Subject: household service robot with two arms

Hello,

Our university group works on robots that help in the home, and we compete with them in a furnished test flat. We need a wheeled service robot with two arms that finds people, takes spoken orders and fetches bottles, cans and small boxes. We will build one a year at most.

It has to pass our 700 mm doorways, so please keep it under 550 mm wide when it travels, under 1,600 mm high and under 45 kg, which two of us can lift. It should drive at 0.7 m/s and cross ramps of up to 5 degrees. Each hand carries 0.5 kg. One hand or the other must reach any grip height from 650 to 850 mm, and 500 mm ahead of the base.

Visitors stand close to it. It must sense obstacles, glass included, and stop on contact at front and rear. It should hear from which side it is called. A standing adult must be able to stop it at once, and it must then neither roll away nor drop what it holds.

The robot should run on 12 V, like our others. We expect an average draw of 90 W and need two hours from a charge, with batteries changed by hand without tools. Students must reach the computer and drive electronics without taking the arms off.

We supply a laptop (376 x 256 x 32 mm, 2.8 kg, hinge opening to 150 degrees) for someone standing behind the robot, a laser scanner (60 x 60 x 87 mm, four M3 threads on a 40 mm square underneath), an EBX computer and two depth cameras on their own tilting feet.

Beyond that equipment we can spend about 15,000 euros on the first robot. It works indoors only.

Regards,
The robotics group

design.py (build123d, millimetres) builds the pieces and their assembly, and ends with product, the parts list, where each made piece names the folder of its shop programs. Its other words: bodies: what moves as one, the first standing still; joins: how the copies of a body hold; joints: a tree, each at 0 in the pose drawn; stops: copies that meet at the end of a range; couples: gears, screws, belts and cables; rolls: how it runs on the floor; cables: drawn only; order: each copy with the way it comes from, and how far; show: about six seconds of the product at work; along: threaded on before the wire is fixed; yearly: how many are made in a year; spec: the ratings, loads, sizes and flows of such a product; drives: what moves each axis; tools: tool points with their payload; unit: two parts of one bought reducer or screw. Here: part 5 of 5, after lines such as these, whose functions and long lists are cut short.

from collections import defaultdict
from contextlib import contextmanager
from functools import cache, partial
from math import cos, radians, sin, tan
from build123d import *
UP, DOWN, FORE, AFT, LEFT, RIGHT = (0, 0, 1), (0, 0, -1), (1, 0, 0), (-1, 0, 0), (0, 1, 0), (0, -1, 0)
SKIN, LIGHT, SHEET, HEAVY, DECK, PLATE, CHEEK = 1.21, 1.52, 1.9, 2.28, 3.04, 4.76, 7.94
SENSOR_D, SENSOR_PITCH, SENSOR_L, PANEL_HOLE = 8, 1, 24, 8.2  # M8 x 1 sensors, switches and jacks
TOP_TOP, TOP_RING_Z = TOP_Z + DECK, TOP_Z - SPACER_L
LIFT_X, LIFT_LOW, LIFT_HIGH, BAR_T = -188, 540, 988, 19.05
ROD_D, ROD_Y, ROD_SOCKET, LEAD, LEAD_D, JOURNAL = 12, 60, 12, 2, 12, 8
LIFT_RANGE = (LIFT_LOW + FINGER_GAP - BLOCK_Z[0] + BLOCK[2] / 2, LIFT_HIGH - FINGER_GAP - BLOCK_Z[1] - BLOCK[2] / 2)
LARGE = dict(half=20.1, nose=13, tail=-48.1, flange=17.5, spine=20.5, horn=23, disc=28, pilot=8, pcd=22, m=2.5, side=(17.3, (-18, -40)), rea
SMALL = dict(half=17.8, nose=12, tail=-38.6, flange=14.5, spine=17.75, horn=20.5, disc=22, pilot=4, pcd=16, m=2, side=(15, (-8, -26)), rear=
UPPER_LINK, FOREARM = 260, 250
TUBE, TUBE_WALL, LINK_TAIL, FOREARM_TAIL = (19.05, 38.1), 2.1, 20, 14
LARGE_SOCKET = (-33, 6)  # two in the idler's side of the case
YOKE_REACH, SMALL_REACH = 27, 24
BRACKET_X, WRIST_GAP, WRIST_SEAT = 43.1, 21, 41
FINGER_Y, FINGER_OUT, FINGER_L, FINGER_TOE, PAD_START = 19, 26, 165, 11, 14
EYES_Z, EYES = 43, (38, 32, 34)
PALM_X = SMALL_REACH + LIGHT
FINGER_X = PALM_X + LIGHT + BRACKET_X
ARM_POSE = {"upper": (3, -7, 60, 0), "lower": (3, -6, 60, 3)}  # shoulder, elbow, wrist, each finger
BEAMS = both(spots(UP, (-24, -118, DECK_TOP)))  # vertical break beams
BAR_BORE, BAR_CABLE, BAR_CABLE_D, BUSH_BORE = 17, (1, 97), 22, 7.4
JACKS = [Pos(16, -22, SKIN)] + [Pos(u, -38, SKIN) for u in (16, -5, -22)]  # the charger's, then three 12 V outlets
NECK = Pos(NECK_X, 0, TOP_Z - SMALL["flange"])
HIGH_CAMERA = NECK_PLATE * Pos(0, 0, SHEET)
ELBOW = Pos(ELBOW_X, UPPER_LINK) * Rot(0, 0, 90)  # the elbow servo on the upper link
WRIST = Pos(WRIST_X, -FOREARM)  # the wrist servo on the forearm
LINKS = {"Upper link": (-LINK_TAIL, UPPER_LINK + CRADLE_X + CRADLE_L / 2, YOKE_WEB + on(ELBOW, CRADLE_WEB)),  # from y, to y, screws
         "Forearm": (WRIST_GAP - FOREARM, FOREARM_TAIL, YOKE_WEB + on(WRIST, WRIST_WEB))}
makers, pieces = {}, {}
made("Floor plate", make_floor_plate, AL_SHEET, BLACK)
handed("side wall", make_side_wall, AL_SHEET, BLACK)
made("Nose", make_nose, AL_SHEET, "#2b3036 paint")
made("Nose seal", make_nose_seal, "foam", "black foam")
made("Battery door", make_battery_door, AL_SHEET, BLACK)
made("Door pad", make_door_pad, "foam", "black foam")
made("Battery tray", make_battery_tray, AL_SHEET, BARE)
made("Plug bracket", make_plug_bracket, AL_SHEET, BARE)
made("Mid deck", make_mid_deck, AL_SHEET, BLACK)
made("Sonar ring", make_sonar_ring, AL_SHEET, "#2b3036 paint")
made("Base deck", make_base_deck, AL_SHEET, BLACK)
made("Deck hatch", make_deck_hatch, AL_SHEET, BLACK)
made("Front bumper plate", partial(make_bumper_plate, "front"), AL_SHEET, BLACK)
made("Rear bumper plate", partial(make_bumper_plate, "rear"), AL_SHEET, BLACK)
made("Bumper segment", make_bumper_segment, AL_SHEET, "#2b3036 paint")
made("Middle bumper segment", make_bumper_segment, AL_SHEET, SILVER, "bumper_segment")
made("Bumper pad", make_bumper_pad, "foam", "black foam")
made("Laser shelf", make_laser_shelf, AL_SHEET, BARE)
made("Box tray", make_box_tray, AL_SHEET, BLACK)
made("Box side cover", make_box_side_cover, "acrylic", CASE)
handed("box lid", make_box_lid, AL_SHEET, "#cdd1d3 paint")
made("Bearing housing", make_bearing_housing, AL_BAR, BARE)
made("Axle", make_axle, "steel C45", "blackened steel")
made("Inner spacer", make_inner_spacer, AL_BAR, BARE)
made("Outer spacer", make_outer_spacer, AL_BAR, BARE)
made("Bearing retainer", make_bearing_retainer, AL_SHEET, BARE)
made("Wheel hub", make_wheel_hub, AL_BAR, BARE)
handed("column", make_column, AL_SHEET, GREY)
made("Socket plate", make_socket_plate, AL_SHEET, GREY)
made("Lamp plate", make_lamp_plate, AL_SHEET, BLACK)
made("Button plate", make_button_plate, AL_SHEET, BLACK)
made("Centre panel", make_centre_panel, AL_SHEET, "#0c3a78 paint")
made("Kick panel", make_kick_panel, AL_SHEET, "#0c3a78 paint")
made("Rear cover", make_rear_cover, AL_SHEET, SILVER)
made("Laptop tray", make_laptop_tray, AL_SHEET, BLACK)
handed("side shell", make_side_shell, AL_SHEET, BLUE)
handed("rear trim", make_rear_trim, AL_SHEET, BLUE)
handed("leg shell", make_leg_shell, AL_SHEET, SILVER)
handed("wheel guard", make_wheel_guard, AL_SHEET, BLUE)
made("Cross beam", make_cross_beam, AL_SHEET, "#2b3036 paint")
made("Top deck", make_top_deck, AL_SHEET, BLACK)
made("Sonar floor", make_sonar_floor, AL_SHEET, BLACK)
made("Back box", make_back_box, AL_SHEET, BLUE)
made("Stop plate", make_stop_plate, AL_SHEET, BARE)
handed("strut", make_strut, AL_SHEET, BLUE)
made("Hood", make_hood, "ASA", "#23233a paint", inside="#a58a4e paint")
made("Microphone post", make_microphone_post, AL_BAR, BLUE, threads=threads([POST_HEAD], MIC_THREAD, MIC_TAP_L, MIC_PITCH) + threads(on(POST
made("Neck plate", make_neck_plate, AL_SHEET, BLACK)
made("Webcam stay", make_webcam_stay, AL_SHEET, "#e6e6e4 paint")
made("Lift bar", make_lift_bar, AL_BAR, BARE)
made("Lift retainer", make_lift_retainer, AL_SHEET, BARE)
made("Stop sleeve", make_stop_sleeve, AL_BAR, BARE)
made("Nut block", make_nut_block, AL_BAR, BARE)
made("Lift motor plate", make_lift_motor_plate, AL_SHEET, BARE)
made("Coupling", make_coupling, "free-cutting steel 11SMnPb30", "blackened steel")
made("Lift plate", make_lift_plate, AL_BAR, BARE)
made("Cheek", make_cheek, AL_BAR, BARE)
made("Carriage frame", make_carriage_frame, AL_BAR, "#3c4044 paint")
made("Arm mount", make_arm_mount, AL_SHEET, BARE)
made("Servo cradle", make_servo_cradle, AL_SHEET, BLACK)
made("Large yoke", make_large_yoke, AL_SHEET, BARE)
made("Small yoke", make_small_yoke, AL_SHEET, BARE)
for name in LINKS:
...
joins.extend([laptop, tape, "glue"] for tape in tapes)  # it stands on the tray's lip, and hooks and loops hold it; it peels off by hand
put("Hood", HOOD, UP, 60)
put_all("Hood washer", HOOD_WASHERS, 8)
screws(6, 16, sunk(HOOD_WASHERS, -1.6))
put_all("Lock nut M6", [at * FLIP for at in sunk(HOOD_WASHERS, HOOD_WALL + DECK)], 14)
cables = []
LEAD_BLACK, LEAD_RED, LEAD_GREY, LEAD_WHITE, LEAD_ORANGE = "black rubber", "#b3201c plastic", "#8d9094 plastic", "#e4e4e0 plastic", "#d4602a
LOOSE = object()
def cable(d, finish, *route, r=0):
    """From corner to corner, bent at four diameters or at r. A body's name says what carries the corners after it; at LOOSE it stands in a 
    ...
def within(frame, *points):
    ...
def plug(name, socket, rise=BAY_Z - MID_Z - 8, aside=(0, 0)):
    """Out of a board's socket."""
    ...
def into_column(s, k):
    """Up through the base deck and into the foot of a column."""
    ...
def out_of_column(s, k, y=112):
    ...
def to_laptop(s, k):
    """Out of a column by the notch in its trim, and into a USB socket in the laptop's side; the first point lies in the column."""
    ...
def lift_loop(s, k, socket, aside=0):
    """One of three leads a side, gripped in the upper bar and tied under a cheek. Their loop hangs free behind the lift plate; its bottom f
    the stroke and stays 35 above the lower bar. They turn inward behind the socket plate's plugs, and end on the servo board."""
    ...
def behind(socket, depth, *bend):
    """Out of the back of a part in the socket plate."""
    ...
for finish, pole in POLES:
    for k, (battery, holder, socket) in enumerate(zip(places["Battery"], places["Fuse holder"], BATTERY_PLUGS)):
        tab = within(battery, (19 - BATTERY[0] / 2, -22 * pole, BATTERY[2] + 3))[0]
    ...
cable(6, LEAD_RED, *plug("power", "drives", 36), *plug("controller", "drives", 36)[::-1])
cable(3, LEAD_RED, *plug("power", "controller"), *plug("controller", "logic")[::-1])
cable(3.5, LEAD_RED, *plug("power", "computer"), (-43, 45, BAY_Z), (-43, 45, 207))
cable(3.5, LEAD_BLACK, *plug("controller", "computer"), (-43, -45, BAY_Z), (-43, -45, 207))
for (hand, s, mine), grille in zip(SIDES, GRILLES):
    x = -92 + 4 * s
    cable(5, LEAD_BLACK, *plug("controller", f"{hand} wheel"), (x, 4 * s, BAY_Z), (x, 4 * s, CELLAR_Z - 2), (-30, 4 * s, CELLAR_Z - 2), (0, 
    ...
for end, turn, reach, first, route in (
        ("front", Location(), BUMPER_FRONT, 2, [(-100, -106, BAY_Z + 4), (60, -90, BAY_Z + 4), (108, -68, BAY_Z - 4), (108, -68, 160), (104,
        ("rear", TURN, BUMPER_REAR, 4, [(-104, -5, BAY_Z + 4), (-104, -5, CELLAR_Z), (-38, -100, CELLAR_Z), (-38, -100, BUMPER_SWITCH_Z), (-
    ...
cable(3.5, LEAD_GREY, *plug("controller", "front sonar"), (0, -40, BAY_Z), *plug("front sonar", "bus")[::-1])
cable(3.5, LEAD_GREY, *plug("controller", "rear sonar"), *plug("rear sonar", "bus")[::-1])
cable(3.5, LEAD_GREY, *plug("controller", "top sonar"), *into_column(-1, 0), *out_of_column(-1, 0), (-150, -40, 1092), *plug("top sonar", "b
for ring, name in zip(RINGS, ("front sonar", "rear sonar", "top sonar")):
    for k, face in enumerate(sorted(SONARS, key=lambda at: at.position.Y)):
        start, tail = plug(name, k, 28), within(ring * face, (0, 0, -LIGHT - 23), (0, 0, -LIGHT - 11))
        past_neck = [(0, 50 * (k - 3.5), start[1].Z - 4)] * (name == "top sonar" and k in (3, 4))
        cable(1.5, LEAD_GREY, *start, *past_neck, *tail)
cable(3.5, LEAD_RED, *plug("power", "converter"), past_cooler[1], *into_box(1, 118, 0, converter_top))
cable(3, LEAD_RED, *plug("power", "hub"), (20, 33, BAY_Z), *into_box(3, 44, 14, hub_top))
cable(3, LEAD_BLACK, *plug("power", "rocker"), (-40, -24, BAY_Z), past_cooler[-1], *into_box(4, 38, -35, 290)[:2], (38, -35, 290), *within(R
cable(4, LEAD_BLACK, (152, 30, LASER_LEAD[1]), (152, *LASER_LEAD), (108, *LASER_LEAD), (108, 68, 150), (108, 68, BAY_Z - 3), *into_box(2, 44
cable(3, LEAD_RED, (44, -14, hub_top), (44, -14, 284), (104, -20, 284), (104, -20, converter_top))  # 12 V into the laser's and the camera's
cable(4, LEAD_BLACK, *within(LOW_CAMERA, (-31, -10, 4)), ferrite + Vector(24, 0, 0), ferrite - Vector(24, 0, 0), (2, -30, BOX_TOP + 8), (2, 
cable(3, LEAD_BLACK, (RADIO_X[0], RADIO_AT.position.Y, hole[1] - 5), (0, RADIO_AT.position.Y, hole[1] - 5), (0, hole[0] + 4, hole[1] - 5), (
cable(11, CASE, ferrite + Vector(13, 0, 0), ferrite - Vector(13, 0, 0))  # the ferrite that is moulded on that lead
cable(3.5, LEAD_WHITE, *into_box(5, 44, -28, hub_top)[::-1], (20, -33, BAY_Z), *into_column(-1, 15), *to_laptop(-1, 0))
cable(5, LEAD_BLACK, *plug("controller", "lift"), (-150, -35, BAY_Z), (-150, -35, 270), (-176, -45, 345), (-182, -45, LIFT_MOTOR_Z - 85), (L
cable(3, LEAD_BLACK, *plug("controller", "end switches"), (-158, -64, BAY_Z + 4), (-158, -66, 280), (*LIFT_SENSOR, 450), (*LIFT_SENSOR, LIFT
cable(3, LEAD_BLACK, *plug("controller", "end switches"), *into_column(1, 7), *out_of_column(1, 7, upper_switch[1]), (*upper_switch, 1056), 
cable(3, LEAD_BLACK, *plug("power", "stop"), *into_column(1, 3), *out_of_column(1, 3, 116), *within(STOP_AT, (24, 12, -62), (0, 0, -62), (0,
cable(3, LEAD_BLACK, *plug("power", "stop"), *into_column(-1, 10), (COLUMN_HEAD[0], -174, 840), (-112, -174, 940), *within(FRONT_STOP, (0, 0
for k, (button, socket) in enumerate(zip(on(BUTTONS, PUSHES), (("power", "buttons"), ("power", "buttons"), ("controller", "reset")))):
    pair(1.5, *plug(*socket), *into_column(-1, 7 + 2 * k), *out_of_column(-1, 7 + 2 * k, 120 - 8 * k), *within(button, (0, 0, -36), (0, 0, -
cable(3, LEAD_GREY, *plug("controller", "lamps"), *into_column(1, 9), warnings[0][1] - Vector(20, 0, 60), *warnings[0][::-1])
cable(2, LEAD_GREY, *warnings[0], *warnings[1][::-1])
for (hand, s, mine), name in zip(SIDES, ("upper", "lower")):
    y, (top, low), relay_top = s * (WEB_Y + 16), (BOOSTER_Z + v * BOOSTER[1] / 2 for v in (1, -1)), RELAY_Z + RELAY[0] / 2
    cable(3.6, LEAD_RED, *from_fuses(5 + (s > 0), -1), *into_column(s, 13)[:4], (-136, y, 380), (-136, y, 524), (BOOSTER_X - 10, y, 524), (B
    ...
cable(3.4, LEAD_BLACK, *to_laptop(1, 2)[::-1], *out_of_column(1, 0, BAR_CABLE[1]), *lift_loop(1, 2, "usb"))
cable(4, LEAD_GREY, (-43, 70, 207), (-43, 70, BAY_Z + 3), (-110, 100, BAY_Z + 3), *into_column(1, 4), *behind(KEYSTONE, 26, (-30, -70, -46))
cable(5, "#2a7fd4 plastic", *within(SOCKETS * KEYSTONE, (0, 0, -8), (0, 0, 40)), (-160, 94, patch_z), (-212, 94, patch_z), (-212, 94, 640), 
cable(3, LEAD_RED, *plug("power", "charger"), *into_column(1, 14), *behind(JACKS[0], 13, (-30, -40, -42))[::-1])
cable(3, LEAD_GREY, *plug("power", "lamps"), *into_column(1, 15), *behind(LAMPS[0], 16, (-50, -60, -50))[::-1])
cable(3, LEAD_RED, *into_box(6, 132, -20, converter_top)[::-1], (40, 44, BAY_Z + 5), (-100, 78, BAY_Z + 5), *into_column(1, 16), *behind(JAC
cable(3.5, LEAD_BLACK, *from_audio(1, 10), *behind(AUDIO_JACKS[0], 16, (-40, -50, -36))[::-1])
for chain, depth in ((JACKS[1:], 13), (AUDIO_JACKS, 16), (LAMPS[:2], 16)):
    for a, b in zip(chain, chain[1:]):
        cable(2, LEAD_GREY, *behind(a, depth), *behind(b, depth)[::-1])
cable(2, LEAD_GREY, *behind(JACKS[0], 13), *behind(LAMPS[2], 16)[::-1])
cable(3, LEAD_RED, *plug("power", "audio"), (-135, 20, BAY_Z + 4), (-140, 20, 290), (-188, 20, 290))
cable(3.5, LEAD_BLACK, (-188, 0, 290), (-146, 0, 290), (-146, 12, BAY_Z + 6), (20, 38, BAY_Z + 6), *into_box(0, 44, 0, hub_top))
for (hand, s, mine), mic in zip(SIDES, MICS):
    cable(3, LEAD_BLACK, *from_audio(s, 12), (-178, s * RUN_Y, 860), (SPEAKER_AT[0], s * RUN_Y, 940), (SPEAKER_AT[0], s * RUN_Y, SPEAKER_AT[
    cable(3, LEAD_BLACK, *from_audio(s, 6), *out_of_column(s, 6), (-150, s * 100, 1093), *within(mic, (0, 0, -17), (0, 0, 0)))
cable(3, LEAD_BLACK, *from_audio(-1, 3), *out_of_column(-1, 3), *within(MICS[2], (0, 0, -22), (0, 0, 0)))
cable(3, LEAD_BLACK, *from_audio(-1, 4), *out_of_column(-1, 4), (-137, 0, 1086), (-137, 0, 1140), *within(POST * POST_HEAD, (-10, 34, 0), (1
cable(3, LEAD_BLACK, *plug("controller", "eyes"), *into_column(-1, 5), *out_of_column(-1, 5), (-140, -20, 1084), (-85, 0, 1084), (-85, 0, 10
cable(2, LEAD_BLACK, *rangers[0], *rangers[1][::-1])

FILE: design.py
for (hand, s, mine), at in zip(SIDES, BEAMS):
    cable(2, LEAD_BLACK, *plug("controller", "eyes"), *into_column(s, 8), *out_of_column(s, 8), (-140, s * 90, 1099), (at.position.X, at.position.Y, 1099), (at.position.X, at.position.Y, TOP_RING_Z - DECK - 2 + SENSOR_L))
neck_socket = within(NECK, (SMALL["tail"] + 13, -54, 0), (SMALL["tail"] + 13, -12, 0))
cable(3, LEAD_ORANGE, *neck_socket[::-1], (-110, -84, 1090), (LIFT_X + BAR_CABLE[0], -BAR_CABLE[1], 1090), *lift_loop(-1, 2, "neck"))
for k, (body, frame, points) in enumerate((("neck pan", HIGH_CAMERA, ((-31, -12, 4), (-44, -18, 5))), ("neck tilt", HIGH_BAR, ((-34, 14, 36), (-40, 18, 14))))):
    y = 9 * k - 4.5
    loop = [(-4, -48, 1130), (-30, -34, 1134)] if k == 0 else [(-8, 40, 1140)]
    cable(3.5 - k, LEAD_BLACK, body, *within(frame, *points), "base", *loop, (-20, y, 1134), (-20, y, 1098), (-140, 30 + y, 1098), *out_of_column(1, 4 + 5 * k)[::-1], *to_laptop(1, k))
cable(3, LEAD_BLACK, *behind(JACKS[3], 13, (-40, 30, -34)), *out_of_column(1, 5), (-140, 44, 1092), (-24, 1, 1096), (-24, 1, 1128), (-28, 34, 1126), (-2, 46, 1124),
      "neck pan", *within(HIGH_CAMERA, (-44, 18, 5), (-31, 12, 4)))

# Arms: one lead to the shoulder, and a trunk through the links with a drop to each further servo
for name, s in (("upper", -1), ("lower", 1)):
    at, (shoulder, elbow, wrist) = ARMS[name], (f"{name} {joint}" for joint in ("shoulder", "elbow", "wrist"))
    small, core, seat = SMALL["tail"] + 13, YOKE_REACH + TUBE[0] / 2, 3 - LARGE["spine"]
    socket = within(at["root"], *[(LARGE_SOCKET[0], -LARGE_SOCKET[1], z) for z in (-55, seat)])
    cable(3, LEAD_BLACK, "lift", *plug("servo", f"{name} shoulder", 26), (-39, s * 60, 900), (-39, socket[0].Y, 900), *socket)
    mouth, tail = LINKS["Upper link"][1], LINKS["Forearm"][1]
    splice = within(at["upper"], (core, mouth - 40, -4))[0]
    wrist_splice = within(at["fore"], (core, 50 - FOREARM, 0))[0]
    cable(4.4, LEAD_ORANGE, "lift", *plug("servo", f"{name} arm", 31), (-34, s * 60, 893), (-40, s * 106, 893), (-30, s * 128, 893), shoulder,
          *within(at["upper"], (core, -46, 10 * s), (core, 30, 10 * s)), splice, r=22)
    cable(4.4, LEAD_ORANGE, shoulder, splice, *within(at["upper"], (core, mouth - 12, -4), (core - 10, mouth + 22, -4)), LOOSE,
          elbow, *within(at["fore"], (core + 10, tail + 22, 4), (core, tail - 12, 4)), wrist_splice, r=22)
    cable(3, LEAD_ORANGE, shoulder, splice, *within(at["upper"], (core, mouth + 12, -8)), *within(at["upper"] * ELBOW, (0, 32, -44), (*LARGE_SOCKET, -44), (*LARGE_SOCKET, seat)))
    cable(3, LEAD_ORANGE, elbow, wrist_splice, *within(at["fore"] * WRIST, (-36, 23, 0), (small - 2, 13, 0)))
    past_tail, hand_splice = (SMALL["tail"] - BRACKET_X) / 2, within(at["hand"], (PALM_X + 16, 0, EYES_Z + EYES[2] / 2 + 1))[0]
    cable(3.5, LEAD_ORANGE, elbow, wrist_splice, *within(at["fore"] * WRIST, (past_tail, 28, 0), (past_tail, -34, 0), (small + 8, -38, -s * 30)), wrist, *within(at["hand"], (12, -14, 68)), hand_splice)
    for v in (-1, 1):
        eye, x = within(at["hand"], (PALM_X + 25, v * EYES[1] / 2, EYES_Z - 4), (PALM_X + 25, v * 48, EYES_Z - 4)), FINGER_X + small
        cable(2.5, LEAD_RED, wrist, hand_splice, *within(at["hand"], (PALM_X + 20, v * 30, 66), (PALM_X + 25, v * 50, EYES_Z - 4), (x, v * 54, 0), (x, v * (FINGER_Y + 12), 0)))
        if name == "upper":
            finger = f"upper finger {(3 - v) // 2}"
            cable(2, LEAD_RED, wrist, *eye, *within(at["hand"], (x + 12, v * 52, -20), (x + 48, v * 48, -40)), finger, *within(TOUCH[finger], (-2, -50, 8), (0, -4, 1.5)), r=25)


@cache
def shape(piece):
    return makers[piece]()

def copies(piece):
    return [at * shape(piece) for at in places[piece]]


if __name__ == "__main__":
    assembly = Compound(children=[
        *copies("Floor plate"),  # Floor plate
        *copies("Right side wall"),  # Right side wall
        *copies("Left side wall"),  # Left side wall
        *copies("Nose"),  # Nose
        *copies("Nose seal"),  # Nose seal
        *copies("Battery door"),  # Battery door
        *copies("Door pad"),  # Door pad
        *copies("Battery tray"),  # Battery tray
        *copies("Plug bracket"),  # Plug bracket
        *copies("Mid deck"),  # Mid deck
        *copies("Sonar ring"),  # Sonar ring
        *copies("Base deck"),  # Base deck
        *copies("Deck hatch"),  # Deck hatch
        *copies("Front bumper plate"),  # Front bumper plate
        *copies("Rear bumper plate"),  # Rear bumper plate
        *copies("Bumper segment"),  # Bumper segment
        *copies("Middle bumper segment"),  # Middle bumper segment
        *copies("Bumper pad"),  # Bumper pad
        *copies("Laser shelf"),  # Laser shelf
        *copies("Box tray"),  # Box tray
        *copies("Box side cover"),  # Box side cover
        *copies("Right box lid"),  # Right box lid
        *copies("Left box lid"),  # Left box lid
        *copies("Bearing housing"),  # Bearing housing
        *copies("Axle"),  # Axle
        *copies("Inner spacer"),  # Inner spacer
        *copies("Outer spacer"),  # Outer spacer
        *copies("Bearing retainer"),  # Bearing retainer
        *copies("Wheel hub"),  # Wheel hub
        *copies("Right column"),  # Right column
        *copies("Left column"),  # Left column
        *copies("Socket plate"),  # Socket plate
        *copies("Lamp plate"),  # Lamp plate
        *copies("Button plate"),  # Button plate
        *copies("Centre panel"),  # Centre panel
        *copies("Kick panel"),  # Kick panel
        *copies("Rear cover"),  # Rear cover
        *copies("Laptop tray"),  # Laptop tray
        *copies("Right side shell"),  # Right side shell
        *copies("Left side shell"),  # Left side shell
        *copies("Right rear trim"),  # Right rear trim
        *copies("Left rear trim"),  # Left rear trim
        *copies("Right leg shell"),  # Right leg shell
        *copies("Left leg shell"),  # Left leg shell
        *copies("Right wheel guard"),  # Right wheel guard
        *copies("Left wheel guard"),  # Left wheel guard
        *copies("Cross beam"),  # Cross beam
        *copies("Top deck"),  # Top deck
        *copies("Sonar floor"),  # Sonar floor
        *copies("Back box"),  # Back box
        *copies("Stop plate"),  # Stop plate
        *copies("Right strut"),  # Right strut
        *copies("Left strut"),  # Left strut
        *copies("Hood"),  # Hood
        *copies("Microphone post"),  # Microphone post
        *copies("Neck plate"),  # Neck plate
        *copies("Webcam stay"),  # Webcam stay
        *copies("Lift bar"),  # Lift bar
        *copies("Lift retainer"),  # Lift retainer
        *copies("Stop sleeve"),  # Stop sleeve
        *copies("Nut block"),  # Nut block
        *copies("Lift motor plate"),  # Lift motor plate
        *copies("Coupling"),  # Coupling
        *copies("Lift plate"),  # Lift plate
        *copies("Cheek"),  # Cheek
        *copies("Carriage frame"),  # Carriage frame
        *copies("Arm mount"),  # Arm mount
        *copies("Servo cradle"),  # Servo cradle
        *copies("Large yoke"),  # Large yoke
        *copies("Small yoke"),  # Small yoke
        *copies("Upper link"),  # Upper link
        *copies("Forearm"),  # Forearm
        *copies("Nut plate"),  # Nut plate
        *copies("Link cap"),  # Link cap
        *copies("Wrist bracket"),  # Wrist bracket
        *copies("Palm"),  # Palm
        *copies("Sensor bracket"),  # Sensor bracket
        *copies("Finger"),  # Finger
        *copies("Blue finger pad"),  # Blue finger pad
        *copies("Dark finger pad"),  # Dark finger pad
        *copies("Power board"),  # Power board
        *copies("Controller board"),  # Controller board
        *copies("Sonar board"),  # Sonar board
        *copies("Servo board"),  # Servo board
        *copies("Wheel motor"),  # Wheel motor
        *copies("Wheel motor shaft"),  # Wheel motor shaft
        *copies("Lift motor"),  # Lift motor
        *copies("Lift motor shaft"),  # Lift motor shaft
        *copies("Wheel bearing inner ring"),  # Wheel bearing inner ring
        *copies("Wheel bearing outer ring"),  # Wheel bearing outer ring
        *copies("Lift bearing inner ring"),  # Lift bearing inner ring
        *copies("Lift bearing outer ring"),  # Lift bearing outer ring
        *copies("Bearing shim"),  # Bearing shim
        *copies("Key"),  # Key
        *copies("Cross pin"),  # Cross pin
        *copies("Axle washer"),  # Axle washer
        *copies("Tyre"),  # Tyre
        *copies("Wheel rim"),  # Wheel rim
        *copies("Caster plate"),  # Caster plate
        *copies("Caster fork"),  # Caster fork
        *copies("Caster wheel"),  # Caster wheel
        *copies("Ball caster"),  # Ball caster
        *copies("Front anti-tip post"),  # Front anti-tip post
        *copies("Anti-tip post"),  # Anti-tip post
        *copies("Battery"),  # Battery
        *copies("Fuse block"),  # Fuse block
        *copies("Fuse holder"),  # Fuse holder
        *copies("Battery socket"),  # Battery socket
        *copies("Battery plug"),  # Battery plug
        *copies("Fixed hinge leaf"),  # Fixed hinge leaf
        *copies("Moving hinge leaf"),  # Moving hinge leaf
        *copies("Latch base"),  # Latch base
        *copies("Latch lever"),  # Latch lever
        *copies("Latch keeper"),  # Latch keeper
        *copies("Fan"),  # Fan
        *copies("Sonar transducer"),  # Sonar transducer
        *copies("Ranging module"),  # Ranging module
        *copies("Bumper switch"),  # Bumper switch
        *copies("Shoulder screw"),  # Shoulder screw
        *copies("Buffer"),  # Buffer
        *copies("Cleat"),  # Cleat
        *copies("Rocker switch"),  # Rocker switch
        *copies("Yellow button"),  # Yellow button
        *copies("Red button"),  # Red button
        *copies("Brake button"),  # Brake button
        *copies("Yellow lamp"),  # Yellow lamp
        *copies("Green lamp"),  # Green lamp
        *copies("Red lamp"),  # Red lamp
        *copies("Amber lamp"),  # Amber lamp
        *copies("Stop button"),  # Stop button
        *copies("Stop button nut"),  # Stop button nut
        *copies("Jack"),  # Jack
        *copies("Charger socket"),  # Charger socket
        *copies("Audio jack"),  # Audio jack
        *copies("Keystone socket"),  # Keystone socket
        *copies("Laser scanner"),  # Laser scanner
        *copies("Computer"),  # Computer
        *copies("Converter"),  # Converter
        *copies("Step-up converter"),  # Step-up converter
        *copies("Servo relay"),  # Servo relay
        *copies("USB hub"),  # USB hub
        *copies("Wireless adapter"),  # Wireless adapter
        *copies("Audio interface"),  # Audio interface
        *copies("Loudspeaker"),  # Loudspeaker
        *copies("Laptop"),  # Laptop
        *copies("Camera foot"),  # Camera foot
        *copies("Camera bar"),  # Camera bar
        *copies("Webcam"),  # Webcam
        *copies("Shotgun microphone"),  # Shotgun microphone
        *copies("Boundary microphone"),  # Boundary microphone
        *copies("Infrared sensor"),  # Infrared sensor
        *copies("Beam emitter"),  # Beam emitter
        *copies("Beam receiver"),  # Beam receiver
        *copies("End switch"),  # End switch
        *copies("Guide rod"),  # Guide rod
        *copies("Stop collar"),  # Stop collar
        *copies("Bushing block"),  # Bushing block
        *copies("Lead screw"),  # Lead screw
        *copies("Lead nut"),  # Lead nut
        *copies("Large servo"),  # Large servo
        *copies("Large servo horn"),  # Large servo horn
        *copies("Small servo"),  # Small servo
        *copies("Small servo horn"),  # Small servo horn
        *copies("Hand sensor"),  # Hand sensor
        *copies("Touch sensor"),  # Touch sensor
        *copies("Patch"),  # Patch
        *copies("Laptop tape"),  # Laptop tape
        *copies("Cover strip"),  # Cover strip
        *copies("Cable bush"),  # Cable bush
        *copies("Cable tie"),  # Cable tie
        *copies("Hood washer"),  # Hood washer
        *copies("Spacer"),  # Spacer
        *copies("Lock nut M6"),  # Lock nut M6
        *copies("Thin nut M8"),  # Thin nut M8
        *copies("Microphone stud"),  # Microphone stud
        *copies("Nut M3"),  # Nut M3
        *copies("Stud M3x8"),  # Stud M3x8
        *copies("Stud M3x10"),  # Stud M3x10
        *copies("Stud M6x10"),  # Stud M6x10
        *copies("Standoff M3x8"),  # Standoff M3x8
        *copies("Standoff M3x10"),  # Standoff M3x10
        *copies("Standoff M4x8"),  # Standoff M4x8
        *copies("Clinch nut M3"),  # Clinch nut M3
        *copies("Clinch nut M4"),  # Clinch nut M4
        *copies("Clinch nut M5"),  # Clinch nut M5
        *copies("Grommet 20x4.8"),  # Grommet 20x4.8
        *copies("Screw M4x8"),  # Screw M4x8
        *copies("Screw M4x10"),  # Screw M4x10
        *copies("Screw M3x5"),  # Screw M3x5
        *copies("Screw M4x40"),  # Screw M4x40
        *copies("Screw M3x8"),  # Screw M3x8
        *copies("Screw M3x6"),  # Screw M3x6
        *copies("Screw M3x12"),  # Screw M3x12
        *copies("Screw M5x10"),  # Screw M5x10
        *copies("Grommet 24x1.9"),  # Grommet 24x1.9
        *copies("Grommet 20x1.9"),  # Grommet 20x1.9
        *copies("Grommet 32x1.9"),  # Grommet 32x1.9
        *copies("Screw M5x8"),  # Screw M5x8
        *copies("Set screw M4x8"),  # Set screw M4x8
        *copies("Screw M5x12"),  # Screw M5x12
        *copies("Screw M4x12"),  # Screw M4x12
        *copies("Set screw M4x6"),  # Set screw M4x6
        *copies("Screw M2.5x6"),  # Screw M2.5x6
        *copies("Screw M2x6"),  # Screw M2x6
        *copies("Grommet 24x3.0"),  # Grommet 24x3.0
        *copies("Screw M2x8"),  # Screw M2x8
        *copies("Screw M3x10"),  # Screw M3x10
        *copies("Grommet 16x3.0"),  # Grommet 16x3.0
        *copies("Grommet 24x4.6"),  # Grommet 24x4.6
        *copies("Grommet 24x1.5"),  # Grommet 24x1.5
        *copies("Screw M6x16"),  # Screw M6x16
    ])


def reach(name, shoulder, elbow, fingers):
    """An arm's joints, with the hand pointing straight ahead."""
    wrist = -sum(ARM_POSE[name][:3]) - shoulder - elbow
    return {f"{name} shoulder": shoulder, f"{name} elbow": elbow, f"{name} wrist": wrist, f"{name} finger 1": fingers, f"{name} finger 2": fingers}


def stow(name):
    return dict.fromkeys(reach(name, 0, 0, 0), 0)

product = {
    "name": "Golem-II+ service robot",
    "yearly": 1,
    "pieces": pieces,
    "bodies": bodies,
    "joins": joins,
    "joints": joints,
    "drives": drives,
    # A grip of twice the payload, at a pad friction of 0.6, takes 1.3 N m a finger: a third of its servo's stall torque, for the minutes of a carry.
    "tools": [{"on": a["eyes"], "at": tuple((a["hand"] * Pos(FINGER_X + SMALL_REACH + 0.8 * FINGER_L, 0)).position), "payload_kg": 0.5} for a in ARMS.values()],
    "couples": [{"follows": "lift screw", "drive": "lift", "ratio": -360 / LEAD, "between": ["Lead screw-1", "Lead nut-1"], "unit": True}],
    "stops": [{"joint": "lift", "at": LIFT_RANGE[0], "between": ["Bushing block-1", sleeves[0]]}, {"joint": "lift", "at": LIFT_RANGE[1], "between": ["Bushing block-2", collars[0]]}],
    # With the caster swung under it a wheel lifts at 5.8 deg; 3 deg on, a ball caster lands, from which it rights itself. It tips at 13 deg or more to the rear
    # and the sides. Forward, its weight passes the axle at 10 deg, and at 5.7 with both arms out and loaded; the front ball casters land at 5.5, and it goes
    # over them at 16 or more. So the controller keeps to 0.3 m/s2 (1.8 deg), and the arms reach
    # only at a standstill on a level floor. Ramps to 5 deg are crossed forward with the arms folded; the brakes hold it on them.
    "rolls": {"along": FORE, "wheels": [["right wheel", tyres["right"]], ["left wheel", tyres["left"]], ["caster wheel", "Caster wheel-1"]]},
    "cables": cables,
    "order": order,
    "show": [
        {"move": {"roll": 300, "neck pan": 50, "low camera tilt": -15}, "seconds": 1},
        {"move": {"lift": -220, "neck pan": -15, "neck tilt": 14, **reach("upper", -45, 65, 45)}, "seconds": 1.3},
        {"move": {"roll": 380, **reach("upper", -72, 125, 10), **reach("lower", -45, 65, 40)}, "seconds": 1},
        {"move": {"neck pan": 15, **reach("lower", -72, 125, 8)}, "seconds": 0.7},
        {"move": {"lift": 0, "neck pan": -40, "neck tilt": -20, "low camera tilt": 10}, "seconds": 1},
        {"move": {"roll": 150, "neck pan": 0, "neck tilt": 0, "low camera tilt": 0, **stow("upper"), **stow("lower")}, "seconds": 1.3},
    ],
    "spec": {"grams": 33000, "size": [None, 416, 1455], "volts": 12, "watts": 90, "run_hours": 2},
}
